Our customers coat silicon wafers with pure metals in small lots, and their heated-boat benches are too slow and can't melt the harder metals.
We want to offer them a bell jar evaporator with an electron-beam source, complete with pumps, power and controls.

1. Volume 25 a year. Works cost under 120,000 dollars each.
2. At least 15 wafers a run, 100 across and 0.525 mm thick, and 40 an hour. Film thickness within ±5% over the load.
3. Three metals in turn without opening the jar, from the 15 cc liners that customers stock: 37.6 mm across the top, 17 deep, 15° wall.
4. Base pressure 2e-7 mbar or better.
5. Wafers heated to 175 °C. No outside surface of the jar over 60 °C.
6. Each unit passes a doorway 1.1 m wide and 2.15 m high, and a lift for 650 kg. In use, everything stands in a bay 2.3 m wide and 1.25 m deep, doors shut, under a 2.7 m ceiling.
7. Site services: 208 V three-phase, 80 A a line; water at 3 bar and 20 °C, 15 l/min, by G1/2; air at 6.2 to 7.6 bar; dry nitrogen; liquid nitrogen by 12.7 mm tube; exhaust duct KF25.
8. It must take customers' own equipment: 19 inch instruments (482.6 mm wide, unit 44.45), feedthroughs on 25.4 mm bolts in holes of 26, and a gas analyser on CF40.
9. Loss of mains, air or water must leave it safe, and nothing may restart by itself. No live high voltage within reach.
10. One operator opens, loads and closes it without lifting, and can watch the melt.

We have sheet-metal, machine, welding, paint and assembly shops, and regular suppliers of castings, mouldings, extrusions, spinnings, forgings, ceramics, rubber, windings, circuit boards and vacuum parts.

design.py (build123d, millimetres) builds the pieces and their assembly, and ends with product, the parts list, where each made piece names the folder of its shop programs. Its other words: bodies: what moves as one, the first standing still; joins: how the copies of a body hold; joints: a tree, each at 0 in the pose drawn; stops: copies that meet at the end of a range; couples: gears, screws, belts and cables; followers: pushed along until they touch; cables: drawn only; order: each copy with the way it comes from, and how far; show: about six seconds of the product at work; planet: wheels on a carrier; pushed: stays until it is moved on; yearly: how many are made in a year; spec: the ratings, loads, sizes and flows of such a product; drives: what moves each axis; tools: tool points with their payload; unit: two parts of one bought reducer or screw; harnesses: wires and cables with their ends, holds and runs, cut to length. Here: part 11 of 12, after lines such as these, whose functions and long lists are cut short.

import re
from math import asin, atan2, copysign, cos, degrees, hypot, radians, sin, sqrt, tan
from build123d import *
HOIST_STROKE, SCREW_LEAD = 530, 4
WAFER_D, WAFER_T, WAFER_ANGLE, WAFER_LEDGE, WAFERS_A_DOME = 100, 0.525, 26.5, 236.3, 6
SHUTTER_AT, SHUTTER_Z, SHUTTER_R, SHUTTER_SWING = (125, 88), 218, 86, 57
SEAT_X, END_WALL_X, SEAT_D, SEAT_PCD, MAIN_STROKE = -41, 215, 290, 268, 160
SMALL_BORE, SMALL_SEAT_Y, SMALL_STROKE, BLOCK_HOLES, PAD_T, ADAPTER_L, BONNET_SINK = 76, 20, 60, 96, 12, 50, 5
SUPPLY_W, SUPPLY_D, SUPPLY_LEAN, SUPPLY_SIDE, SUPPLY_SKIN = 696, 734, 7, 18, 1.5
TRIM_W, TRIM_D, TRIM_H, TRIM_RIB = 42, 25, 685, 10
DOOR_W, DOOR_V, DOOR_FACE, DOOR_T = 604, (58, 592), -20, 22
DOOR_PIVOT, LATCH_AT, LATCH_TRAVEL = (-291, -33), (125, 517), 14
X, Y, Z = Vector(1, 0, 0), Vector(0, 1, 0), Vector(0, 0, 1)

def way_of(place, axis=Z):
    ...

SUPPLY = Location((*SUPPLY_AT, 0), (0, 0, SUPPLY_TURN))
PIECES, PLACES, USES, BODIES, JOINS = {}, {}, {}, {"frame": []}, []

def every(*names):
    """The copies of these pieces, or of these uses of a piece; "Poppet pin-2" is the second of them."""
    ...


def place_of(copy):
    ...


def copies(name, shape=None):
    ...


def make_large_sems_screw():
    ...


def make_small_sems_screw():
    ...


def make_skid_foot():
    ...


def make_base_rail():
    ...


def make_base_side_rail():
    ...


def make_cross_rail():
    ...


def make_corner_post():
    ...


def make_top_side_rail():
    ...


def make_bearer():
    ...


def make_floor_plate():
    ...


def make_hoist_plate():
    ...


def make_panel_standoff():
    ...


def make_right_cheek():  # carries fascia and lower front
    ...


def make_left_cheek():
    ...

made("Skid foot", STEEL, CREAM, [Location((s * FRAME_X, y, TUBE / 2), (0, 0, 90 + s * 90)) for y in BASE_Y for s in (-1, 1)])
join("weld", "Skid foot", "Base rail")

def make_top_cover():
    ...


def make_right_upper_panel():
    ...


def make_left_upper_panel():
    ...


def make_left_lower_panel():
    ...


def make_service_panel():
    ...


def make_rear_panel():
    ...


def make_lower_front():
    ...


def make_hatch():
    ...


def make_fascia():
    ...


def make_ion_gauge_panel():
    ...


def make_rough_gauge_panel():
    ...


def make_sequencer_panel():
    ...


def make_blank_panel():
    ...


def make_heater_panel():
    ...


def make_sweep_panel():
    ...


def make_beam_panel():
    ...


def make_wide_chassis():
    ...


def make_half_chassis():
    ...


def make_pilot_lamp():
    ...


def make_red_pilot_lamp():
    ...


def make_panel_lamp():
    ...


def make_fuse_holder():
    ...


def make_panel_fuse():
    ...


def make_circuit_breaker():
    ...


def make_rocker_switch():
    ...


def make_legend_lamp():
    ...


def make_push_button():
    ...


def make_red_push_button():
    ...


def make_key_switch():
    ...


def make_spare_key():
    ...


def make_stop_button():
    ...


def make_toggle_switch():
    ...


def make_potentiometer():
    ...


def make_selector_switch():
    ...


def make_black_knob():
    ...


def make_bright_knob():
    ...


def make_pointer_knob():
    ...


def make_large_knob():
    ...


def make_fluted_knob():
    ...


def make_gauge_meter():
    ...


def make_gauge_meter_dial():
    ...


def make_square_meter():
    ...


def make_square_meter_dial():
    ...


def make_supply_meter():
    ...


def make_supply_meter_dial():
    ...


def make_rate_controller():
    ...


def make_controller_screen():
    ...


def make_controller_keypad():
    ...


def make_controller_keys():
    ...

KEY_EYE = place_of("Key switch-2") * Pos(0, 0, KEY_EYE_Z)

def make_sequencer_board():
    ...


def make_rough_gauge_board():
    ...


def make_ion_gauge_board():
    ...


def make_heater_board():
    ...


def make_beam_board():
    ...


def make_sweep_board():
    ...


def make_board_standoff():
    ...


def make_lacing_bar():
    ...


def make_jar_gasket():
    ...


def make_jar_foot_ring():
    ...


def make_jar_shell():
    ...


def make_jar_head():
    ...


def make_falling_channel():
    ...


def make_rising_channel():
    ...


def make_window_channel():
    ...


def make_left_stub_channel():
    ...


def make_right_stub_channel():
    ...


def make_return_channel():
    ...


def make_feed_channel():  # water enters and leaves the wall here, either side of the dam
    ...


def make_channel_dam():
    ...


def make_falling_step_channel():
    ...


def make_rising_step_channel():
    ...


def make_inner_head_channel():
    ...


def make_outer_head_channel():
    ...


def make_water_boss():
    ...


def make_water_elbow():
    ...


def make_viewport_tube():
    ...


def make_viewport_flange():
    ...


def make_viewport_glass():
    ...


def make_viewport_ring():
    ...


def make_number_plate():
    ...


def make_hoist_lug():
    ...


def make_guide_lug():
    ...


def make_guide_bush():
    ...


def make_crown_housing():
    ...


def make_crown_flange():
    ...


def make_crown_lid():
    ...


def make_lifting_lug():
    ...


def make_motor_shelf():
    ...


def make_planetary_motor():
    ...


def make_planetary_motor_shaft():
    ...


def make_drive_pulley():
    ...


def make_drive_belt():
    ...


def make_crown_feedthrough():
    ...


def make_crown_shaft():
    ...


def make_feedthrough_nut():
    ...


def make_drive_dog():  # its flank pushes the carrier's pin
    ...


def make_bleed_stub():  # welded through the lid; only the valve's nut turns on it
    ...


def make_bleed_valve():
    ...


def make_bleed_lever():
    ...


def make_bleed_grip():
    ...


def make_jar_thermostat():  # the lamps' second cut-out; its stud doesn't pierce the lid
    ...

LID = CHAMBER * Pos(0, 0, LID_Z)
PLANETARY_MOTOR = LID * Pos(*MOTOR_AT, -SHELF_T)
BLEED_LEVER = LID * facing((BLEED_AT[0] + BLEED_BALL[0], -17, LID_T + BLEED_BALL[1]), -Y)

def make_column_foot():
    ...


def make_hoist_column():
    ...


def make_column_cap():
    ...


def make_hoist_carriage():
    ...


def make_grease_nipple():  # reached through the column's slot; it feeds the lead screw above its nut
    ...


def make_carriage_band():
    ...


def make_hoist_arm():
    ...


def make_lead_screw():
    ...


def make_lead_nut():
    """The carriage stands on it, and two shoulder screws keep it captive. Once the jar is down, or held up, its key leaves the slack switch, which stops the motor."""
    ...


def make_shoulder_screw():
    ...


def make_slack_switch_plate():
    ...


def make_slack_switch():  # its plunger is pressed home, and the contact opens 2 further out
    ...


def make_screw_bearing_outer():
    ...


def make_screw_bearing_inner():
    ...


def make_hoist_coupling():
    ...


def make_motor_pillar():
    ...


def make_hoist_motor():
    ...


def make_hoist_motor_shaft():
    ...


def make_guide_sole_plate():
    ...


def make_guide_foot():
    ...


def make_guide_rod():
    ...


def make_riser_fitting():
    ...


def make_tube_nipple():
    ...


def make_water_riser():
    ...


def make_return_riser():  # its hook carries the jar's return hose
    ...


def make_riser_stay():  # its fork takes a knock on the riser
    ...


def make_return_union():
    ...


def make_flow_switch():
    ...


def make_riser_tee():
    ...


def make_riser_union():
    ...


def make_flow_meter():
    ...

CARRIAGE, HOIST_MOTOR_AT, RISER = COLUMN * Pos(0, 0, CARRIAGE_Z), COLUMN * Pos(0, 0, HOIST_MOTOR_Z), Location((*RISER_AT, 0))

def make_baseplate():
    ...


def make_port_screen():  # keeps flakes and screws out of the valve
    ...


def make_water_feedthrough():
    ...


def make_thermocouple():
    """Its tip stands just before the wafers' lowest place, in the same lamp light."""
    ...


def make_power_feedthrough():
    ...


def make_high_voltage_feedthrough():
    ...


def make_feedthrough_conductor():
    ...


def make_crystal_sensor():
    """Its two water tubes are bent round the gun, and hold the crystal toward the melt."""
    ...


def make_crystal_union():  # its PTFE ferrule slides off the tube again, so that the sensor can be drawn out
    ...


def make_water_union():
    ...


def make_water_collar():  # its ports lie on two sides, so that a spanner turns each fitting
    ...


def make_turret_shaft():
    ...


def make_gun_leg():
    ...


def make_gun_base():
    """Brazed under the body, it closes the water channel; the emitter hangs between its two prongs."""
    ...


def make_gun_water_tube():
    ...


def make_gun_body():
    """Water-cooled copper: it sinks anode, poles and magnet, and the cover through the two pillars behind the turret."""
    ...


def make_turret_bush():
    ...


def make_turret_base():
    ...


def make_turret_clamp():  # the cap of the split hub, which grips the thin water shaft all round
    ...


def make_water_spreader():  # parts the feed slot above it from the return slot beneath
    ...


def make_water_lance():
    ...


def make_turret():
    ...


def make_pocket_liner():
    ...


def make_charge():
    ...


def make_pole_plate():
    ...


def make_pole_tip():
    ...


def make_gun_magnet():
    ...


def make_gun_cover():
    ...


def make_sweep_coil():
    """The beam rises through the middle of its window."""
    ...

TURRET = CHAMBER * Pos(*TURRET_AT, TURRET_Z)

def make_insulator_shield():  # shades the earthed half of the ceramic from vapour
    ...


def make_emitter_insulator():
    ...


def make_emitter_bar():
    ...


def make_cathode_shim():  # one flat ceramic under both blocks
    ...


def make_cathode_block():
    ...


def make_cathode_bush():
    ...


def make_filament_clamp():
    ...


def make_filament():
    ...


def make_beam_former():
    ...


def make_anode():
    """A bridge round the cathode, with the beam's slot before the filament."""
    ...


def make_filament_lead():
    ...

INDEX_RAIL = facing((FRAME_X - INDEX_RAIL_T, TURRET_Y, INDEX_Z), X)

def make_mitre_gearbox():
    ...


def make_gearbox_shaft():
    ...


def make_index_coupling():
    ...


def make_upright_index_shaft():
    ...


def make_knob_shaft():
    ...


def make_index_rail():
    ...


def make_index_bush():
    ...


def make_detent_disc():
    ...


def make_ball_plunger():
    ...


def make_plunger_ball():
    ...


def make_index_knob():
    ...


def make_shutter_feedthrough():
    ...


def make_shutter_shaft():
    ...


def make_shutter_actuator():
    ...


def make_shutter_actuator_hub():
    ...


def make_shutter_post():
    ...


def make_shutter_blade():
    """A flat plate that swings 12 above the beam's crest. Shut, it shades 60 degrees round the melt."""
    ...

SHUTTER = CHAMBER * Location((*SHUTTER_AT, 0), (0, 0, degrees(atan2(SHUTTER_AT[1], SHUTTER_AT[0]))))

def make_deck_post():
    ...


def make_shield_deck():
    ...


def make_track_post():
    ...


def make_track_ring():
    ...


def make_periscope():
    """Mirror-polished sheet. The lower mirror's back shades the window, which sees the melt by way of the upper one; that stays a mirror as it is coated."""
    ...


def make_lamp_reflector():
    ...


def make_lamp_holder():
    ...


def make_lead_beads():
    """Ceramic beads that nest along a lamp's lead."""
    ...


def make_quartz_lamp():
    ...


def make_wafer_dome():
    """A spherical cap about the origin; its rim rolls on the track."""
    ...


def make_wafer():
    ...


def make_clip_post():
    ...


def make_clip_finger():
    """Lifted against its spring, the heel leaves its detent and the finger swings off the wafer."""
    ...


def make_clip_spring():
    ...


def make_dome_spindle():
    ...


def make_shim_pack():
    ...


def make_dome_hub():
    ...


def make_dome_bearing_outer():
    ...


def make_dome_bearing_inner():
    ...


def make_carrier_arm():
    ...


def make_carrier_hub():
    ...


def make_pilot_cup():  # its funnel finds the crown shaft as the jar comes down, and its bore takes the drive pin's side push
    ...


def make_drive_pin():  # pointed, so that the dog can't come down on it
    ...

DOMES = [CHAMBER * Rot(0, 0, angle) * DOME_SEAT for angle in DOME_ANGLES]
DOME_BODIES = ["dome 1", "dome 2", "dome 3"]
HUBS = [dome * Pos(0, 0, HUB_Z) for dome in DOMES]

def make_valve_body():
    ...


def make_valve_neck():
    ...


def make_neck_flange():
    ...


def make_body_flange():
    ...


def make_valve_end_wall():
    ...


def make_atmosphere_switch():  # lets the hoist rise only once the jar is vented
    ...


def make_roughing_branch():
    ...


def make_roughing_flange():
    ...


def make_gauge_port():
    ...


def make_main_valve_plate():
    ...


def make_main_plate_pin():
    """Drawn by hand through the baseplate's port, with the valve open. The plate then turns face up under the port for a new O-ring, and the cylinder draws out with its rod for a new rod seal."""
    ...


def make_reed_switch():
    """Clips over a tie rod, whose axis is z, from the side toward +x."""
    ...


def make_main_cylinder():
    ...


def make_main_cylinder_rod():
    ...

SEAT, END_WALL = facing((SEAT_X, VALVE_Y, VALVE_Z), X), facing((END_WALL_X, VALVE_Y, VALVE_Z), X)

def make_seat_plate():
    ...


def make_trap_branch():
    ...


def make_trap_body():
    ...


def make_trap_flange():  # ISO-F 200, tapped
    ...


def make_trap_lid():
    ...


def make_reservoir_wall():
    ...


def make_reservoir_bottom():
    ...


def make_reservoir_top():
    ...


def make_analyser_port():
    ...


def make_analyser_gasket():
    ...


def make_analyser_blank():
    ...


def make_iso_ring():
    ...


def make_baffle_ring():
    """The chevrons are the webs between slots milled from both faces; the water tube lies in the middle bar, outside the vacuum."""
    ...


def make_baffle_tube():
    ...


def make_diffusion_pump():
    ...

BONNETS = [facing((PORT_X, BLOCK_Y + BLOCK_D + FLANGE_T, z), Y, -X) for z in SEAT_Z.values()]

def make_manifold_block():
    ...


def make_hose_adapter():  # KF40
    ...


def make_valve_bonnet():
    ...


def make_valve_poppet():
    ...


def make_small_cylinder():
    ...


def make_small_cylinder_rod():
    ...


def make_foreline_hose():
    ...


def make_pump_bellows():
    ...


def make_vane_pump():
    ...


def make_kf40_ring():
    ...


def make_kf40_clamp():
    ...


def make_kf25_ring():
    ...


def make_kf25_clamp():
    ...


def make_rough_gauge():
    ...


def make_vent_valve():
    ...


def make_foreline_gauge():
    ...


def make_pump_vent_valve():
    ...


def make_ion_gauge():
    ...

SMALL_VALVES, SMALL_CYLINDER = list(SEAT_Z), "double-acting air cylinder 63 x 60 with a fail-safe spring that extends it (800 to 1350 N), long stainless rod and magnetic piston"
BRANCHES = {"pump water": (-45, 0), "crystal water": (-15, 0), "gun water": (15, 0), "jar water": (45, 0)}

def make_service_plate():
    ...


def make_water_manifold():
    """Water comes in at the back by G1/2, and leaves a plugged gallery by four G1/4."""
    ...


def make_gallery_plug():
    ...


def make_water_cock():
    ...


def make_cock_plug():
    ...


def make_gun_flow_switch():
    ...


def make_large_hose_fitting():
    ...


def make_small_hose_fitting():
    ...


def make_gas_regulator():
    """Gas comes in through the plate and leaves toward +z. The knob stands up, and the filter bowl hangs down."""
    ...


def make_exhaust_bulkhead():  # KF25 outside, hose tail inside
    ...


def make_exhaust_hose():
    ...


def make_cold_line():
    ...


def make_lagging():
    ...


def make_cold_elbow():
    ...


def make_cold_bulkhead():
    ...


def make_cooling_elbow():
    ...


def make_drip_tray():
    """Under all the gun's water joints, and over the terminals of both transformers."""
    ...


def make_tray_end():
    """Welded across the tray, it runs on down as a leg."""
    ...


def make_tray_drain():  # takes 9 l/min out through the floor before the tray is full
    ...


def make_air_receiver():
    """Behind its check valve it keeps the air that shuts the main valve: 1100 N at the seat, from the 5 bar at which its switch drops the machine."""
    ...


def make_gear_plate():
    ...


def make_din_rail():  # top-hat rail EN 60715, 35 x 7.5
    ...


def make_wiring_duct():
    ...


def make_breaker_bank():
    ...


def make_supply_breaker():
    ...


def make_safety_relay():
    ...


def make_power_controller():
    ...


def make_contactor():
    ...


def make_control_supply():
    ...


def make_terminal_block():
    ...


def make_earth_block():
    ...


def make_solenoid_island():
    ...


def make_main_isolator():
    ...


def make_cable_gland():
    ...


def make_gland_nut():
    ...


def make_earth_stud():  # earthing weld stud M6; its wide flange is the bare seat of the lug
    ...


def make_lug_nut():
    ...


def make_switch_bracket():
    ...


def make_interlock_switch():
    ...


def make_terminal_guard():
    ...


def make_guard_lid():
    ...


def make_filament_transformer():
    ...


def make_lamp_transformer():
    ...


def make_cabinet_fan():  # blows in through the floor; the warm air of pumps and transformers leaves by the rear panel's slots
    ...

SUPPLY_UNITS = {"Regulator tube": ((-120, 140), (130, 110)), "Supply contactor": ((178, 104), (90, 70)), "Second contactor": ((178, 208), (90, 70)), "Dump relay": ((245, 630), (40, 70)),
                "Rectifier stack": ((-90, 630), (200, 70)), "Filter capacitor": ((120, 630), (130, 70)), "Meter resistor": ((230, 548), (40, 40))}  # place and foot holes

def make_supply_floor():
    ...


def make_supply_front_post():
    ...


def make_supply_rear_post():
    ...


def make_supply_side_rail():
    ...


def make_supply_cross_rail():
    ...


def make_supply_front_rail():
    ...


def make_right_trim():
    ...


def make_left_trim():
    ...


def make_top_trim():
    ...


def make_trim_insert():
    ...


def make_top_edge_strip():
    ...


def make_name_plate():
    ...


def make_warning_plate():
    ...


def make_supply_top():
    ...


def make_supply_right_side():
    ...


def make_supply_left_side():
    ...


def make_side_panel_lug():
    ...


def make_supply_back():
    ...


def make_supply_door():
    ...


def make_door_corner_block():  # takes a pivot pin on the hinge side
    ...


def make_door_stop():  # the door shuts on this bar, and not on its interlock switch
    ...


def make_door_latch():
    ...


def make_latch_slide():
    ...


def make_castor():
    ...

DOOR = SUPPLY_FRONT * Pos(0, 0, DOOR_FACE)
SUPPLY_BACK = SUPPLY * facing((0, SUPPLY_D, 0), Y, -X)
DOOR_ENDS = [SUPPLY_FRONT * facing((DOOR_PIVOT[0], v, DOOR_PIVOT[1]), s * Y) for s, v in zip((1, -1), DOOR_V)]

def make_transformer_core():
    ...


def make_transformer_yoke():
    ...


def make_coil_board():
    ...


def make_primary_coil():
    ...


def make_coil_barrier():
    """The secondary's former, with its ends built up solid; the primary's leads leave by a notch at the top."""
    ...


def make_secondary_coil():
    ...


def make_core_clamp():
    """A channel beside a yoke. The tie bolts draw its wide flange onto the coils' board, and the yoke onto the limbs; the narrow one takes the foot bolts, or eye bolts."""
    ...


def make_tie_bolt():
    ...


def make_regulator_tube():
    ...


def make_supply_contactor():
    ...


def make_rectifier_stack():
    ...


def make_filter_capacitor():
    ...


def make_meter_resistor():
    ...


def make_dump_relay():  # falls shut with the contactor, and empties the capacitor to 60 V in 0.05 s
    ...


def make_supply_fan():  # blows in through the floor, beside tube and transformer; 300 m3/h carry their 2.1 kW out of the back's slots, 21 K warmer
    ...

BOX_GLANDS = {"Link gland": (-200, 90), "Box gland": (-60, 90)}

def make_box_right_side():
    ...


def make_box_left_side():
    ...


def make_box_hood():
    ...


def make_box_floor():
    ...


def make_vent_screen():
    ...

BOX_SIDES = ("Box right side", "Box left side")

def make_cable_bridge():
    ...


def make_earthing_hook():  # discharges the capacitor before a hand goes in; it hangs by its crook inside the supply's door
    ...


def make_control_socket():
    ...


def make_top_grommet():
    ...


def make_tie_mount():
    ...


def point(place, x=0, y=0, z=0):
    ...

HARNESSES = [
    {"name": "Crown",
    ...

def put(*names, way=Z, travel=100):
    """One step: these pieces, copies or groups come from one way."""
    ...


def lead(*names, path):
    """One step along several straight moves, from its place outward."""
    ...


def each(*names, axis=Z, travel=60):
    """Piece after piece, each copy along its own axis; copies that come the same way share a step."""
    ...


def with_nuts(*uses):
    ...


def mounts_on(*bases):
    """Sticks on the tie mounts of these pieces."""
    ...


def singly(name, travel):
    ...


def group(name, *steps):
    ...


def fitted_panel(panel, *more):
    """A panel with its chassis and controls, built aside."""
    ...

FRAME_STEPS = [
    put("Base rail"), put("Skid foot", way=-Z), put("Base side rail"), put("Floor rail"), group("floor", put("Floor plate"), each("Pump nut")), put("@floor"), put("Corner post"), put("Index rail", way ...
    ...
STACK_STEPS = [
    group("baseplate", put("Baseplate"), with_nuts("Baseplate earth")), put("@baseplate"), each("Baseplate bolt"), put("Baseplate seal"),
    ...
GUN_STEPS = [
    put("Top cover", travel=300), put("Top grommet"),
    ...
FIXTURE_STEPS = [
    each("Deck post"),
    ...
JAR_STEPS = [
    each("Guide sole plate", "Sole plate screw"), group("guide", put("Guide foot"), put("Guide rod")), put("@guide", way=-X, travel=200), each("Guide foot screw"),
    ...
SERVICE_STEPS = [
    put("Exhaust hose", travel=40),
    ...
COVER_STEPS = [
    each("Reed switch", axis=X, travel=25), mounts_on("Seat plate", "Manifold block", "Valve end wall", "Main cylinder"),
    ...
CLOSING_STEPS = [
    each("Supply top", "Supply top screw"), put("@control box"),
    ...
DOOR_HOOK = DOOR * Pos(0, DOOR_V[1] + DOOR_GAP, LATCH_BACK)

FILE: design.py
SUPPLY_STEPS = [
    *[group(f"secondary {k}", put(f"Coil barrier-{k}"), [{"put": [f"Secondary coil-{k}"], "in_place": "wound"}]) for k in (1, 2, 3)],
    group("transformer", put("Transformer core"), each("Coil board-1", "Primary coil", travel=300), *[put(f"@secondary {k}", travel=300) for k in (1, 2, 3)], each("Coil board-2", "Transformer yoke"),
          each("Core clamp", axis=Y), each("Clamp bolt", "Clamp nut", "Tie bolt", travel=320), each("Tie nut", travel=20)),
    group("trim", put("Top trim"), each("Right trim", "Left trim")),
    group("door", put("Supply door"), each("Door corner block", axis=-Z), each("Door screw", "Warning plate"), with_nuts("Door earth"), put("Door latch", "Latch slide", way=way_of(DOOR, -Z))),
    *[group(side, put(side), each(f"Vent screen-{k}"), each(f"{side} nut", travel=20)) for k, side in enumerate(BOX_SIDES, 1)],
    group("control box", put("Box floor"), put("Box hood"), with_nuts(*BOX_GLANDS, "Box earth"), *[put("@" + side, way=way_of(PLACES[side][0])) for side in BOX_SIDES],
          fitted_panel("Beam panel"), fitted_panel("Sweep panel"), each("Box panel screw")),
    group("supply back", put("Supply back"), with_nuts("Supply mains earth", "Output earth", "Back earth", "Supply mains gland", "Output gland", "Supply socket"), mounts_on("Supply back"),
          each("Supply isolator", "Supply isolator screw", "Tube fuse", "Supply rail", "Supply rail screw", "Supply breaker", "Safety relay", "Box supply", "Supply terminals", travel=80)),
    group("supply", put("Supply floor"), put("Supply front post", "Supply rear post"), put("Supply side rail"), put("Supply cross rail"), each("Supply front rail", "Door stop"), each("Side panel lug", axis=-Z),
          each("Door switch bracket", "Door switch"), with_nuts("Supply floor earth", "Hook earth"), mounts_on("Supply floor", "Supply front post"),
          put("Castor", way=-Z), singly("Castor screw", 12), put("@transformer", travel=750), singly("Core foot bolt", 22), put("Supply fan", travel=750), singly("Supply fan screw", 60),
          put(*[every(name)[0] for name in SUPPLY_UNITS], travel=750), singly("Supply unit screw", 20)[:-2], each(*every("Supply unit screw")[-2:], travel=750), each("Capacitor nut", travel=20),
          put("@trim", way=way_of(DOOR)),
          each("Trim screw", "Trim insert", "Name plate", "Top edge strip"),
          [{**lead("@door", path=[way_of(DOOR, -15 * Y), way_of(DOOR, 150 * Z)])[0], "turn": {"at": list(DOOR_HOOK.position), "axis": list(way_of(DOOR, X)), "angle": -4}}],
          put("Door washer", way=way_of(DOOR)), each("Door pin"),
          put("@supply back", way=way_of(SUPPLY_BACK)), each("Supply right side", "Supply left side", "Supply side screw", "Supply back screw"),
          each("Hook eye", axis=X), lead("Earthing hook", path=[26 * Z, way_of(SUPPLY, -60 * X), 600 * Z])),
    put("@supply", way=X, travel=300),
]

if __name__ == "__main__":
    assembly = Compound(children=[
        *copies("Skid foot", make_skid_foot()),  # Skid foot
        *copies("Base rail", make_base_rail()),  # Base rail
        *copies("Base side rail", make_base_side_rail()),  # Base side rail
        *copies("Cross rail", make_cross_rail()),  # Cross rail
        *copies("Floor plate", make_floor_plate()),  # Floor plate
        *copies("Corner post", make_corner_post()),  # Corner post
        *copies("Top side rail", make_top_side_rail()),  # Top side rail
        *copies("Bearer", make_bearer()),  # Bearer
        *copies("Hoist plate", make_hoist_plate()),  # Hoist plate
        *copies("Panel standoff", make_panel_standoff()),  # Panel standoff
        *copies("Right cheek", make_right_cheek()),  # Right cheek
        *copies("Left cheek", make_left_cheek()),  # Left cheek
        *copies("Top cover", make_top_cover()),  # Top cover
        *copies("Right upper panel", make_right_upper_panel()),  # Right upper panel
        *copies("Left upper panel", make_left_upper_panel()),  # Left upper panel
        *copies("Left lower panel", make_left_lower_panel()),  # Left lower panel
        *copies("Service panel", make_service_panel()),  # Service panel
        *copies("Rear panel", make_rear_panel()),  # Rear panel
        *copies("Lower front", make_lower_front()),  # Lower front
        *copies("Hatch", make_hatch()),  # Hatch
        *copies("Fascia", make_fascia()),  # Fascia
        *copies("Large sems screw", make_large_sems_screw()),  # Large sems screw
        *copies("Small sems screw", make_small_sems_screw()),  # Small sems screw
        *copies("Fascia screw"),  # Fascia screw
        *copies("Ion gauge panel", make_ion_gauge_panel()),  # Ion gauge panel
        *copies("Rough gauge panel", make_rough_gauge_panel()),  # Rough gauge panel
        *copies("Sequencer panel", make_sequencer_panel()),  # Sequencer panel
        *copies("Blank panel", make_blank_panel()),  # Blank panel
        *copies("Heater panel", make_heater_panel()),  # Heater panel
        *copies("Sweep panel", make_sweep_panel()),  # Sweep panel
        *copies("Beam panel", make_beam_panel()),  # Beam panel
        *copies("Wide chassis", make_wide_chassis()),  # Wide chassis
        *copies("Half chassis", make_half_chassis()),  # Half chassis
        *copies("Pilot lamp", make_pilot_lamp()),  # Pilot lamp
        *copies("Red pilot lamp", make_red_pilot_lamp()),  # Red pilot lamp
        *copies("Panel lamp", make_panel_lamp()),  # Panel lamp
        *copies("Fuse holder", make_fuse_holder()),  # Fuse holder
        *copies("Panel fuse", make_panel_fuse()),  # Panel fuse
        *copies("Circuit breaker", make_circuit_breaker()),  # Circuit breaker
        *copies("Hoist switch", make_rocker_switch()),  # Hoist switch
        *copies("Rocker switch", make_rocker_switch()),  # Rocker switch
        *copies("Legend lamp", make_legend_lamp()),  # Legend lamp
        *copies("Push button", make_push_button()),  # Push button
        *copies("Red push button", make_red_push_button()),  # Red push button
        *copies("Gauge meter", make_gauge_meter()),  # Gauge meter
        *copies("Square meter", make_square_meter()),  # Square meter
        *copies("Supply meter", make_supply_meter()),  # Supply meter
        *copies("Gauge meter dial", make_gauge_meter_dial()),  # Gauge meter dial
        *copies("Square meter dial", make_square_meter_dial()),  # Square meter dial
        *copies("Supply meter dial", make_supply_meter_dial()),  # Supply meter dial
        *copies("Key switch", make_key_switch()),  # Key switch
        *copies("Spare key", make_spare_key()),  # Spare key
        *copies("Stop button", make_stop_button()),  # Stop button
        *copies("Toggle switch", make_toggle_switch()),  # Toggle switch
        *copies("Potentiometer", make_potentiometer()),  # Potentiometer
        *copies("Selector switch", make_selector_switch()),  # Selector switch
        *copies("Black knob", make_black_knob()),  # Black knob
        *copies("Bright knob", make_bright_knob()),  # Bright knob
        *copies("Large knob", make_large_knob()),  # Large knob
        *copies("Fluted knob", make_fluted_knob()),  # Fluted knob
        *copies("Pointer knob", make_pointer_knob()),  # Pointer knob
        *copies("Barrel nut"),  # Barrel nut
        *copies("Bush nut"),  # Bush nut
        *copies("Rate controller", make_rate_controller()),  # Rate controller
        *copies("Controller screen", make_controller_screen()),  # Controller screen
        *copies("Controller keys", make_controller_keys()),  # Controller keys
        *copies("Controller keypad", make_controller_keypad()),  # Controller keypad
        *copies("Sequencer board", make_sequencer_board()),  # Sequencer board
        *copies("Rough gauge board", make_rough_gauge_board()),  # Rough gauge board
        *copies("Ion gauge board", make_ion_gauge_board()),  # Ion gauge board
        *copies("Heater board", make_heater_board()),  # Heater board
        *copies("Beam board", make_beam_board()),  # Beam board
        *copies("Sweep board", make_sweep_board()),  # Sweep board
        *copies("Board standoff", make_board_standoff()),  # Board standoff
        *copies("Lacing bar", make_lacing_bar()),  # Lacing bar
        *copies("Jar gasket", make_jar_gasket()),  # Jar gasket
        *copies("Jar foot ring", make_jar_foot_ring()),  # Jar foot ring
        *copies("Jar shell", make_jar_shell()),  # Jar shell
        *copies("Jar head", make_jar_head()),  # Jar head
        *copies("Falling channel", make_falling_channel()),  # Falling channel
        *copies("Rising channel", make_rising_channel()),  # Rising channel
        *copies("Window channel", make_window_channel()),  # Window channel
        *copies("Left stub channel", make_left_stub_channel()),  # Left stub channel
        *copies("Right stub channel", make_right_stub_channel()),  # Right stub channel
        *copies("Return channel", make_return_channel()),  # Return channel
        *copies("Feed channel", make_feed_channel()),  # Feed channel
        *copies("Channel dam", make_channel_dam()),  # Channel dam
        *copies("Falling step channel", make_falling_step_channel()),  # Falling step channel
        *copies("Rising step channel", make_rising_step_channel()),  # Rising step channel
        *copies("Inner head channel", make_inner_head_channel()),  # Inner head channel
        *copies("Outer head channel", make_outer_head_channel()),  # Outer head channel
        *copies("Water boss", make_water_boss()),  # Water boss
        *copies("Water elbow", make_water_elbow()),  # Water elbow
        *copies("Viewport tube", make_viewport_tube()),  # Viewport tube
        *copies("Viewport flange", make_viewport_flange()),  # Viewport flange
        *copies("Cover seal"),  # Cover seal
        *copies("Viewport glass", make_viewport_glass()),  # Viewport glass
        *copies("Viewport ring", make_viewport_ring()),  # Viewport ring
        *copies("Cap screw M5x16"),  # Cap screw M5x16
        *copies("Number plate", make_number_plate()),  # Number plate
        *copies("Hoist lug", make_hoist_lug()),  # Hoist lug
        *copies("Guide lug", make_guide_lug()),  # Guide lug
        *copies("Guide bush", make_guide_bush()),  # Guide bush
        *copies("Crown housing", make_crown_housing()),  # Crown housing
        *copies("Crown flange", make_crown_flange()),  # Crown flange
        *copies("Lifting lug", make_lifting_lug()),  # Lifting lug
        *copies("Motor shelf", make_motor_shelf()),  # Motor shelf
        *copies("Crown lid", make_crown_lid()),  # Crown lid
        *copies("Planetary motor", make_planetary_motor()),  # Planetary motor
        *copies("Planetary motor shaft", make_planetary_motor_shaft()),  # Planetary motor shaft
        *copies("Cap screw M4x20"),  # Cap screw M4x20
        *copies("Crown feedthrough", make_crown_feedthrough()),  # Crown feedthrough
        *copies("Crown shaft", make_crown_shaft()),  # Crown shaft
        *copies("Feedthrough seal"),  # Feedthrough seal
        *copies("Feedthrough nut", make_feedthrough_nut()),  # Feedthrough nut
        *copies("Drive pulley", make_drive_pulley()),  # Drive pulley
        *copies("Set screw M4x5"),  # Set screw M4x5
        *copies("Drive belt", make_drive_belt()),  # Drive belt
        *copies("Drive dog", make_drive_dog()),  # Drive dog
        *copies("Bleed stub", make_bleed_stub()),  # Bleed stub
        *copies("Bleed valve", make_bleed_valve()),  # Bleed valve
        *copies("Bleed lever", make_bleed_lever()),  # Bleed lever
        *copies("Bleed grip", make_bleed_grip()),  # Bleed grip
        *copies("Jar thermostat", make_jar_thermostat()),  # Jar thermostat
        *copies("Column foot", make_column_foot()),  # Column foot
        *copies("Hoist column", make_hoist_column()),  # Hoist column
        *copies("Riser stay", make_riser_stay()),  # Riser stay
        *copies("Column cap", make_column_cap()),  # Column cap
        *copies("Cap screw M8x25"),  # Cap screw M8x25
        *copies("Hoist carriage", make_hoist_carriage()),  # Hoist carriage
        *copies("Carriage band", make_carriage_band()),  # Carriage band
        *copies("Grease nipple", make_grease_nipple()),  # Grease nipple
        *copies("Hoist arm", make_hoist_arm()),  # Hoist arm
        *copies("Cap screw M10x25"),  # Cap screw M10x25
        *copies("Lead screw", make_lead_screw()),  # Lead screw
        *copies("Lead nut", make_lead_nut()),  # Lead nut
        *copies("Shoulder screw", make_shoulder_screw()),  # Shoulder screw
        *copies("Slack switch plate", make_slack_switch_plate()),  # Slack switch plate
        *copies("Slack switch", make_slack_switch()),  # Slack switch
        *copies("Cap screw M6x10"),  # Cap screw M6x10
        *copies("Screw bearing outer", make_screw_bearing_outer()),  # Screw bearing outer
        *copies("Screw bearing inner", make_screw_bearing_inner()),  # Screw bearing inner
        *copies("Hoist coupling", make_hoist_coupling()),  # Hoist coupling
        *copies("Set screw M6x8"),  # Set screw M6x8
        *copies("Motor pillar", make_motor_pillar()),  # Motor pillar
        *copies("Hoist motor", make_hoist_motor()),  # Hoist motor
        *copies("Hoist motor shaft", make_hoist_motor_shaft()),  # Hoist motor shaft
        *copies("Guide sole plate", make_guide_sole_plate()),  # Guide sole plate
        *copies("Cap screw M6x20"),  # Cap screw M6x20
        *copies("Guide foot", make_guide_foot()),  # Guide foot
        *copies("Guide rod", make_guide_rod()),  # Guide rod
        *copies("Riser fitting", make_riser_fitting()),  # Riser fitting
        *copies("Water riser", make_water_riser()),  # Water riser
        *copies("Tube nipple", make_tube_nipple()),  # Tube nipple
        *copies("Return riser", make_return_riser()),  # Return riser
        *copies("Return union", make_return_union()),  # Return union
        *copies("Flow switch", make_flow_switch()),  # Flow switch
        *copies("Riser tee", make_riser_tee()),  # Riser tee
        *copies("Riser union", make_riser_union()),  # Riser union
        *copies("Flow meter", make_flow_meter()),  # Flow meter
        *copies("Baseplate", make_baseplate()),  # Baseplate
        *copies("Water feedthrough", make_water_feedthrough()),  # Water feedthrough
        *copies("Thermocouple", make_thermocouple()),  # Thermocouple
        *copies("Power feedthrough", make_power_feedthrough()),  # Power feedthrough
        *copies("High voltage feedthrough", make_high_voltage_feedthrough()),  # High voltage feedthrough
        *copies("Feedthrough conductor", make_feedthrough_conductor()),  # Feedthrough conductor
        *copies("Crystal sensor", make_crystal_sensor()),  # Crystal sensor
        *copies("Crystal union", make_crystal_union()),  # Crystal union
        *copies("Water union", make_water_union()),  # Water union
        *copies("Turret shaft", make_turret_shaft()),  # Turret shaft
        *copies("Union seal"),  # Union seal
        *copies("Water collar", make_water_collar()),  # Water collar
        *copies("Port screen", make_port_screen()),  # Port screen
        *copies("Gun leg", make_gun_leg()),  # Gun leg
        *copies("Gun base", make_gun_base()),  # Gun base
        *copies("Gun body", make_gun_body()),  # Gun body
        *copies("Gun water tube", make_gun_water_tube()),  # Gun water tube
        *copies("Turret bush", make_turret_bush()),  # Turret bush
        *copies("Turret base", make_turret_base()),  # Turret base
        *copies("Turret clamp", make_turret_clamp()),  # Turret clamp
        *copies("Water spreader", make_water_spreader()),  # Water spreader
        *copies("Water lance", make_water_lance()),  # Water lance
        *copies("Hub seal"),  # Hub seal
        *copies("Turret seal"),  # Turret seal
        *copies("Turret", make_turret()),  # Turret
        *copies("Cap screw M4x10 vented"),  # Cap screw M4x10 vented
        *copies("Pocket liner", make_pocket_liner()),  # Pocket liner
        *copies("Charge", make_charge()),  # Charge
        *copies("Pole plate", make_pole_plate()),  # Pole plate
        *copies("Button screw M5x20 vented"),  # Button screw M5x20 vented
        *copies("Pole tip", make_pole_tip()),  # Pole tip
        *copies("Gun magnet", make_gun_magnet()),  # Gun magnet
        *copies("Gun cover", make_gun_cover()),  # Gun cover
        *copies("Sweep coil", make_sweep_coil()),  # Sweep coil
        *copies("Insulator shield", make_insulator_shield()),  # Insulator shield
        *copies("Emitter insulator", make_emitter_insulator()),  # Emitter insulator
        *copies("Emitter bar", make_emitter_bar()),  # Emitter bar
        *copies("Cap screw M3x8 vented molybdenum"),  # Cap screw M3x8 vented molybdenum
        *copies("Cathode shim", make_cathode_shim()),  # Cathode shim
        *copies("Cathode block", make_cathode_block()),  # Cathode block
        *copies("Filament lead", make_filament_lead()),  # Filament lead
        *copies("Cathode bush", make_cathode_bush()),  # Cathode bush
        *copies("Filament clamp", make_filament_clamp()),  # Filament clamp
        *copies("Cap screw M3x16 molybdenum"),  # Cap screw M3x16 molybdenum
        *copies("Filament", make_filament()),  # Filament
        *copies("Beam former", make_beam_former()),  # Beam former
        *copies("Anode", make_anode()),  # Anode
        *copies("Mitre gearbox", make_mitre_gearbox()),  # Mitre gearbox
        *copies("Gearbox shaft", make_gearbox_shaft()),  # Gearbox shaft
        *copies("Cap screw M4x40"),  # Cap screw M4x40
        *copies("Index coupling", make_index_coupling()),  # Index coupling
        *copies("Upright index shaft", make_upright_index_shaft()),  # Upright index shaft
        *copies("Knob shaft", make_knob_shaft()),  # Knob shaft
        *copies("Index rail", make_index_rail()),  # Index rail
        *copies("Index bush", make_index_bush()),  # Index bush
        *copies("Detent disc", make_detent_disc()),  # Detent disc
        *copies("Ball plunger", make_ball_plunger()),  # Ball plunger
        *copies("Plunger ball", make_plunger_ball()),  # Plunger ball
        *copies("Index knob", make_index_knob()),  # Index knob
        *copies("Shutter feedthrough", make_shutter_feedthrough()),  # Shutter feedthrough
        *copies("Shutter shaft", make_shutter_shaft()),  # Shutter shaft
        *copies("Shutter actuator", make_shutter_actuator()),  # Shutter actuator
        *copies("Shutter actuator hub", make_shutter_actuator_hub()),  # Shutter actuator hub
        *copies("Shutter post", make_shutter_post()),  # Shutter post
        *copies("Shutter blade", make_shutter_blade()),  # Shutter blade
        *copies("Hex bolt M6x16 vented"),  # Hex bolt M6x16 vented
        *copies("Deck post", make_deck_post()),  # Deck post
        *copies("Shield deck", make_shield_deck()),  # Shield deck
        *copies("Track post", make_track_post()),  # Track post
        *copies("Track ring", make_track_ring()),  # Track ring
        *copies("Periscope", make_periscope()),  # Periscope
        *copies("Lamp reflector", make_lamp_reflector()),  # Lamp reflector
        *copies("Lamp holder", make_lamp_holder()),  # Lamp holder
        *copies("Quartz lamp", make_quartz_lamp()),  # Quartz lamp
        *copies("Lead beads", make_lead_beads()),  # Lead beads
        *copies("Carrier hub", make_carrier_hub()),  # Carrier hub
        *copies("Pilot cup", make_pilot_cup()),  # Pilot cup
        *copies("Drive pin", make_drive_pin()),  # Drive pin
        *copies("Carrier arm", make_carrier_arm()),  # Carrier arm
        *copies("Dome hub", make_dome_hub()),  # Dome hub
        *copies("Dome bearing outer", make_dome_bearing_outer()),  # Dome bearing outer
        *copies("Dome bearing inner", make_dome_bearing_inner()),  # Dome bearing inner
        *copies("Dome spindle", make_dome_spindle()),  # Dome spindle
        *copies("Shim pack", make_shim_pack()),  # Shim pack
        *copies("Nut M5"),  # Nut M5
        *copies("Wafer dome", make_wafer_dome()),  # Wafer dome
        *copies("Wafer", make_wafer()),  # Wafer
        *copies("Clip finger", make_clip_finger()),  # Clip finger
        *copies("Clip spring", make_clip_spring()),  # Clip spring
        *copies("Clip post", make_clip_post()),  # Clip post
        *copies("Valve body", make_valve_body()),  # Valve body
        *copies("Valve neck", make_valve_neck()),  # Valve neck
        *copies("Neck flange", make_neck_flange()),  # Neck flange
        *copies("Valve seal"),  # Valve seal
        *copies("Hex bolt M8x20"),  # Hex bolt M8x20
        *copies("Body flange", make_body_flange()),  # Body flange
        *copies("Seat seal"),  # Seat seal
        *copies("Valve end wall", make_valve_end_wall()),  # Valve end wall
        *copies("Atmosphere switch", make_atmosphere_switch()),  # Atmosphere switch
        *copies("Roughing branch", make_roughing_branch()),  # Roughing branch
        *copies("Roughing flange", make_roughing_flange()),  # Roughing flange
        *copies("Gauge port", make_gauge_port()),  # Gauge port
        *copies("Main valve plate", make_main_valve_plate()),  # Main valve plate
        *copies("Main plate pin", make_main_plate_pin()),  # Main plate pin
        *copies("Dowel pin 6x36"),  # Dowel pin 6x36
        *copies("Rod seal"),  # Rod seal
        *copies("Main cylinder", make_main_cylinder()),  # Main cylinder
        *copies("Main cylinder rod", make_main_cylinder_rod()),  # Main cylinder rod
        *copies("Seat plate", make_seat_plate()),  # Seat plate
        *copies("Trap branch", make_trap_branch()),  # Trap branch
        *copies("Trap body", make_trap_body()),  # Trap body
        *copies("Trap flange", make_trap_flange()),  # Trap flange
        *copies("Trap lid", make_trap_lid()),  # Trap lid
        *copies("Reservoir wall", make_reservoir_wall()),  # Reservoir wall
        *copies("Reservoir bottom", make_reservoir_bottom()),  # Reservoir bottom
        *copies("Reservoir top", make_reservoir_top()),  # Reservoir top
        *copies("Analyser port", make_analyser_port()),  # Analyser port
        *copies("Analyser gasket", make_analyser_gasket()),  # Analyser gasket
        *copies("Analyser blank", make_analyser_blank()),  # Analyser blank
        *copies("ISO ring", make_iso_ring()),  # ISO ring
        *copies("Baffle ring", make_baffle_ring()),  # Baffle ring
        *copies("Baffle tube", make_baffle_tube()),  # Baffle tube
        *copies("Diffusion pump", make_diffusion_pump()),  # Diffusion pump
        *copies("Hex bolt M10x80"),  # Hex bolt M10x80
        *copies("Manifold block", make_manifold_block()),  # Manifold block
        *copies("Pad seal"),  # Pad seal
        *copies("Hose adapter", make_hose_adapter()),  # Hose adapter
        *copies("Valve bonnet", make_valve_bonnet()),  # Valve bonnet
        *copies("Small cylinder", make_small_cylinder()),  # Small cylinder
        *copies("Small cylinder rod", make_small_cylinder_rod()),  # Small cylinder rod
        *copies("Reed switch", make_reed_switch()),  # Reed switch
        *copies("Valve poppet", make_valve_poppet()),  # Valve poppet
        *copies("Poppet seal"),  # Poppet seal
        *copies("Vane pump", make_vane_pump()),  # Vane pump
        *copies("Nut M10"),  # Nut M10
        *copies("Foreline hose", make_foreline_hose()),  # Foreline hose
        *copies("Pump bellows", make_pump_bellows()),  # Pump bellows
        *copies("KF40 ring", make_kf40_ring()),  # KF40 ring
        *copies("KF25 ring", make_kf25_ring()),  # KF25 ring
        *copies("KF40 clamp", make_kf40_clamp()),  # KF40 clamp
        *copies("KF25 clamp", make_kf25_clamp()),  # KF25 clamp
        *copies("Rough gauge", make_rough_gauge()),  # Rough gauge
        *copies("Vent valve", make_vent_valve()),  # Vent valve
        *copies("Foreline gauge", make_foreline_gauge()),  # Foreline gauge
        *copies("Pump vent valve", make_pump_vent_valve()),  # Pump vent valve
        *copies("Ion gauge", make_ion_gauge()),  # Ion gauge
        *copies("Service plate", make_service_plate()),  # Service plate
        *copies("Water manifold", make_water_manifold()),  # Water manifold
        *copies("Gallery plug", make_gallery_plug()),  # Gallery plug
        *copies("Water cock", make_water_cock()),  # Water cock
        *copies("Cock plug", make_cock_plug()),  # Cock plug
        *copies("Gun flow switch", make_gun_flow_switch()),  # Gun flow switch
        *copies("Large hose fitting", make_large_hose_fitting()),  # Large hose fitting
        *copies("Small hose fitting", make_small_hose_fitting()),  # Small hose fitting
        *copies("Cooling elbow", make_cooling_elbow()),  # Cooling elbow
        *copies("Gas regulator", make_gas_regulator()),  # Gas regulator
        *copies("Exhaust bulkhead", make_exhaust_bulkhead()),  # Exhaust bulkhead
        *copies("Exhaust hose", make_exhaust_hose()),  # Exhaust hose
        *copies("Cold line", make_cold_line()),  # Cold line
        *copies("Lagging", make_lagging()),  # Lagging
        *copies("Cold elbow", make_cold_elbow()),  # Cold elbow
        *copies("Cold bulkhead", make_cold_bulkhead()),  # Cold bulkhead
        *copies("Drip tray", make_drip_tray()),  # Drip tray
        *copies("Tray end", make_tray_end()),  # Tray end
        *copies("Tray drain", make_tray_drain()),  # Tray drain
        *copies("Air receiver", make_air_receiver()),  # Air receiver
        *copies("Gear plate", make_gear_plate()),  # Gear plate
        *copies("DIN rail", make_din_rail()),  # DIN rail
        *copies("Wiring duct", make_wiring_duct()),  # Wiring duct
        *copies("Breaker bank", make_breaker_bank()),  # Breaker bank
        *copies("Power controller", make_power_controller()),  # Power controller
        *copies("Control supply", make_control_supply()),  # Control supply
        *copies("Contactor", make_contactor()),  # Contactor
        *copies("Terminal block", make_terminal_block()),  # Terminal block
        *copies("Earth block", make_earth_block()),  # Earth block
        *copies("Solenoid island", make_solenoid_island()),  # Solenoid island
        *copies("Main isolator", make_main_isolator()),  # Main isolator
        *copies("Cable gland", make_cable_gland()),  # Cable gland
        *copies("Gland nut", make_gland_nut()),  # Gland nut
        *copies("Earth stud", make_earth_stud()),  # Earth stud
        *copies("Lug nut", make_lug_nut()),  # Lug nut
        *copies("Switch bracket", make_switch_bracket()),  # Switch bracket
        *copies("Interlock switch", make_interlock_switch()),  # Interlock switch
        *copies("Filament transformer", make_filament_transformer()),  # Filament transformer
        *copies("Terminal guard", make_terminal_guard()),  # Terminal guard
        *copies("Guard lid", make_guard_lid()),  # Guard lid
        *copies("Lamp transformer", make_lamp_transformer()),  # Lamp transformer
        *copies("Cabinet fan", make_cabinet_fan()),  # Cabinet fan
        *copies("Supply floor", make_supply_floor()),  # Supply floor
        *copies("Supply front post", make_supply_front_post()),  # Supply front post
        *copies("Supply rear post", make_supply_rear_post()),  # Supply rear post
        *copies("Supply side rail", make_supply_side_rail()),  # Supply side rail
        *copies("Supply cross rail", make_supply_cross_rail()),  # Supply cross rail
        *copies("Supply front rail", make_supply_front_rail()),  # Supply front rail
        *copies("Side panel lug", make_side_panel_lug()),  # Side panel lug
        *copies("Door stop", make_door_stop()),  # Door stop
        *copies("Right trim", make_right_trim()),  # Right trim
        *copies("Left trim", make_left_trim()),  # Left trim
        *copies("Top trim", make_top_trim()),  # Top trim
        *copies("Trim insert", make_trim_insert()),  # Trim insert
        *copies("Top edge strip", make_top_edge_strip()),  # Top edge strip
        *copies("Name plate", make_name_plate()),  # Name plate
        *copies("Supply top", make_supply_top()),  # Supply top
        *copies("Supply right side", make_supply_right_side()),  # Supply right side
        *copies("Supply left side", make_supply_left_side()),  # Supply left side
        *copies("Supply back", make_supply_back()),  # Supply back
        *copies("Supply door", make_supply_door()),  # Supply door
        *copies("Warning plate", make_warning_plate()),  # Warning plate
        *copies("Door corner block", make_door_corner_block()),  # Door corner block
        *copies("Door latch", make_door_latch()),  # Door latch
        *copies("Latch slide", make_latch_slide()),  # Latch slide
        *copies("Castor", make_castor()),  # Castor
        *copies("Transformer core", make_transformer_core()),  # Transformer core
        *copies("Coil board", make_coil_board()),  # Coil board
        *copies("Primary coil", make_primary_coil()),  # Primary coil
        *copies("Coil barrier", make_coil_barrier()),  # Coil barrier
        *copies("Secondary coil", make_secondary_coil()),  # Secondary coil
        *copies("Transformer yoke", make_transformer_yoke()),  # Transformer yoke
        *copies("Core clamp", make_core_clamp()),  # Core clamp
        *copies("Hex bolt M10x120"),  # Hex bolt M10x120
        *copies("Tie bolt", make_tie_bolt()),  # Tie bolt
        *copies("Regulator tube", make_regulator_tube()),  # Regulator tube
        *copies("Supply contactor", make_supply_contactor()),  # Supply contactor
        *copies("Rectifier stack", make_rectifier_stack()),  # Rectifier stack
        *copies("Filter capacitor", make_filter_capacitor()),  # Filter capacitor
        *copies("Meter resistor", make_meter_resistor()),  # Meter resistor
        *copies("Dump relay", make_dump_relay()),  # Dump relay
        *copies("Supply fan", make_supply_fan()),  # Supply fan
        *copies("Supply breaker", make_supply_breaker()),  # Supply breaker
        *copies("Safety relay", make_safety_relay()),  # Safety relay
        *copies("Box right side", make_box_right_side()),  # Box right side
        *copies("Box left side", make_box_left_side()),  # Box left side
        *copies("Box hood", make_box_hood()),  # Box hood
        *copies("Box floor", make_box_floor()),  # Box floor
        *copies("Vent screen", make_vent_screen()),  # Vent screen

        *copies("Cable bridge", make_cable_bridge()),  # Cable bridge
        *copies("Earthing hook", make_earthing_hook()),  # Earthing hook
        *copies("Control socket", make_control_socket()),  # Control socket
        *copies("Top grommet", make_top_grommet()),  # Top grommet
        *copies("Tie mount", make_tie_mount()),  # Tie mount
    ])


def joint(name, kind, on, moves, place, axis=Z, **more):
    return {"name": name, "type": kind, "on": on, "moves": moves, "at": list(place.position), "axis": list(way_of(place, axis)), **more}


def flow(of, bar, bore, inlet, outlet, valve=None, opened=0, shut=0):
    return {"of": of, "bar": bar, "bore": bore, "in": inlet, "out": outlet, **({"open": {valve: opened}, "shut": {valve: shut}} if valve else {})}


TRIM_EDGE = (SUPPLY_W / 2 - TRIM_W + DOOR_PIVOT[0], -DOOR_PIVOT[1])
DOOR_SWING = round(degrees(atan2(*TRIM_EDGE)) + 90 - degrees(asin((DOOR_FACE - DOOR_PIVOT[1]) / hypot(*TRIM_EDGE))), 1)

product = {
    "name": "Bell jar electron-beam evaporator",
    "yearly": 25,

    "pieces": PIECES,
    "bodies": BODIES,
    "joins": JOINS,
    "joints": [
        joint("hoist", "slide", "frame", "jar", CARRIAGE, range=[0, HOIST_STROKE]),
        joint("hoist screw", "hinge", "frame", "hoist screw", place_of("Screw bearing inner-1")),
        joint("planetary drive", "hinge", "jar", "planetary motor", PLANETARY_MOTOR),
        joint("drive shaft", "hinge", "jar", "drive shaft", LID),
        joint("carrier", "hinge", "frame", "carrier", place_of("Track ring-1"), lifts_off=True),  # it stands on its three rims, and the crown shaft pilots its hub
        *[joint(dome, "hinge", "carrier", dome, hub) for dome, hub in zip(DOME_BODIES, HUBS)],
        joint("shutter", "hinge", "frame", "shutter", SHUTTER, range=[0, SHUTTER_SWING]),
        joint("pocket index", "hinge", "frame", "index knob", INDEX_RAIL, holds_by=["Plunger ball-1", "Detent disc-1"]),
        joint("turret", "hinge", "frame", "turret", TURRET),
        joint("detent", "slide", "frame", "detent ball", place_of("Plunger ball-1"), range=[0, 2]),
        joint("main valve", "slide", "frame", "main valve", END_WALL, range=[0, MAIN_STROKE]),
        *[joint(valve, "slide", "frame", valve, bonnet, range=[0, SMALL_STROKE]) for valve, bonnet in zip(SMALL_VALVES, BONNETS)],
        joint("bleed valve", "hinge", "jar", "bleed lever", BLEED_LEVER, -Z, range=[0, 90], holds_by=["Bleed valve-1", "Bleed lever-1"]),
        *[joint(branch, "hinge", "frame", branch, place_of(f"Cock plug-{k}"), range=[0, 90], holds_by=[f"Water cock-{k}", f"Cock plug-{k}"]) for k, branch in enumerate(BRANCHES, 1)],
        joint("supply door", "hinge", "frame", "door", DOOR_ENDS[1], range=[0, DOOR_SWING], after={"door latch": LATCH_TRAVEL}, holds_by=["Latch slide-1", "Supply front rail-2"]),
        joint("door latch", "slide", "door", "latch", place_of("Latch slide-1"), -Y, range=[0, LATCH_TRAVEL], holds_by=["Door latch-1", "Latch slide-1"]),
    ],
    "stops": [
        {"joint": "hoist", "at": 0, "between": ["Jar gasket-1", "Baseplate-1"]},
        {"joint": "hoist", "at": HOIST_STROKE, "between": ["Hoist carriage-1", "Column cap-1"]},  # the motor's limit switch opens just before
        {"joint": "main valve", "at": 0, "between": ["Main valve plate-1", "Seat plate-1"]},
        {"joint": "main valve", "at": MAIN_STROKE, "between": ["Main cylinder rod-1", "Main cylinder-1"]},
        *[{"joint": valve, "at": 0, "between": [f"Valve poppet-{k}", "Manifold block-1"]} for k, valve in enumerate(SMALL_VALVES, 1)],
        *[{"joint": valve, "at": SMALL_STROKE, "between": [f"Small cylinder rod-{k}", f"Small cylinder-{k}"]} for k, valve in enumerate(SMALL_VALVES, 1)],
        {"joint": "supply door", "at": 0, "between": ["Supply door-1", "Door stop-1"]},
        {"joint": "supply door", "at": DOOR_SWING, "between": ["Supply door-1", "Left trim-1"]},
        *[{"joint": "door latch", "at": end, "between": ["Latch slide-1", "Door latch-1"]} for end in (0, LATCH_TRAVEL)],
    ],
    "couples": [
        {"follows": "hoist screw", "drive": "hoist", "ratio": -360 / SCREW_LEAD, "between": ["Lead screw-1", "Lead nut-1"], "unit": True},
        {"follows": "drive shaft", "drive": "planetary drive", "between": ["Drive pulley-2", "Drive pulley-1"], "belt": "Drive belt-1"},
        *[{"follows": dome, "drive": "carrier", "between": [f"Wafer dome-{k}", "Track ring-1"], "friction": True, "planet": True} for k, dome in enumerate(DOME_BODIES, 1)],
        {"follows": "turret", "drive": "pocket index", "ratio": 1, "between": ["Gearbox shaft-2", "Gearbox shaft-1"], "unit": True},
    ],
    "followers": [{"joint": "detent", "between": ["Plunger ball-1", "Detent disc-1"], "toward": -1}, {"joint": "carrier", "between": ["Drive pin-1", "Drive dog-1"], "pushed": True}],
    "drives": [
        {"joint": "hoist", "by": ["Hoist motor-1", "Hoist motor shaft-1"], "rated": 2300, "peak": 4000, "speed": 23, "brake": True},  # 4.3 N m on Tr20x4 at 35%
        {"joint": "planetary drive", "by": ["Planetary motor-1", "Planetary motor shaft-1"], "rated": 3, "peak": 6, "speed": 120, "brake": False},  # the fixture takes 0.5 N m; in a jam the motor pulls the belt with 380 N
        {"joint": "shutter", "by": ["Shutter actuator-1", "Shutter actuator hub-1"], "rated": 1, "peak": 1.2, "speed": 180, "brake": False},
        {"joint": "main valve", "by": ["Main cylinder-1", "Main cylinder rod-1"], "rated": 1700, "peak": 2100, "speed": 80, "brake": False},  # rod side at 6.2 and 7.6 bar
        *[{"joint": valve, "by": [f"Small cylinder-{k}", f"Small cylinder rod-{k}"], "rated": 900, "peak": 1300, "speed": 100, "brake": False} for k, valve in enumerate(SMALL_VALVES, 1)],  # the same, less the spring at the seat
    ],
    "tools": [{"on": f"Wafer dome-{k}", "at": list((dome * Pos(0, 0, WAFER_LEDGE * cos(radians(WAFER_ANGLE)))).position), "payload_kg": 0.06} for k, dome in enumerate(DOMES, 1)],
    "harnesses": HARNESSES,
    "cables": [{"d": 1.5, "finish": "nickel", "through": [["frame", point(KEY_EYE), [0, -1, -1]], ["frame", point(place_of("Spare key-1"), y=20, z=1), [0, 0, -1]],
                                                           ["frame", point(place_of("Spare key-1"), y=3), [0, 0, -1]]]}],
    "order": sum(FRAME_STEPS + STACK_STEPS + GUN_STEPS + FIXTURE_STEPS + JAR_STEPS + SERVICE_STEPS + COVER_STEPS + SUPPLY_STEPS + CLOSING_STEPS, []),
    "show": [
        {"move": {"hoist": HOIST_STROKE}, "seconds": 1.4},
        {"move": {"pocket index": 90, "shutter": SHUTTER_SWING}, "seconds": 0.8},
        {"move": {"hoist": 0, "shutter": 0}, "seconds": 1.4},
        {"move": {"roughing valve": SMALL_STROKE}, "seconds": 0.3},
        {"move": {"roughing valve": 0}, "seconds": 0.3},
        {"move": {"foreline valve": SMALL_STROKE, "main valve": MAIN_STROKE}, "seconds": 0.4},
        {"move": {"shutter": SHUTTER_SWING, "planetary drive": 360}, "seconds": 2, "steady": True},
        {"move": {"shutter": 0, "main valve": 0}, "seconds": 0.4},
    ],
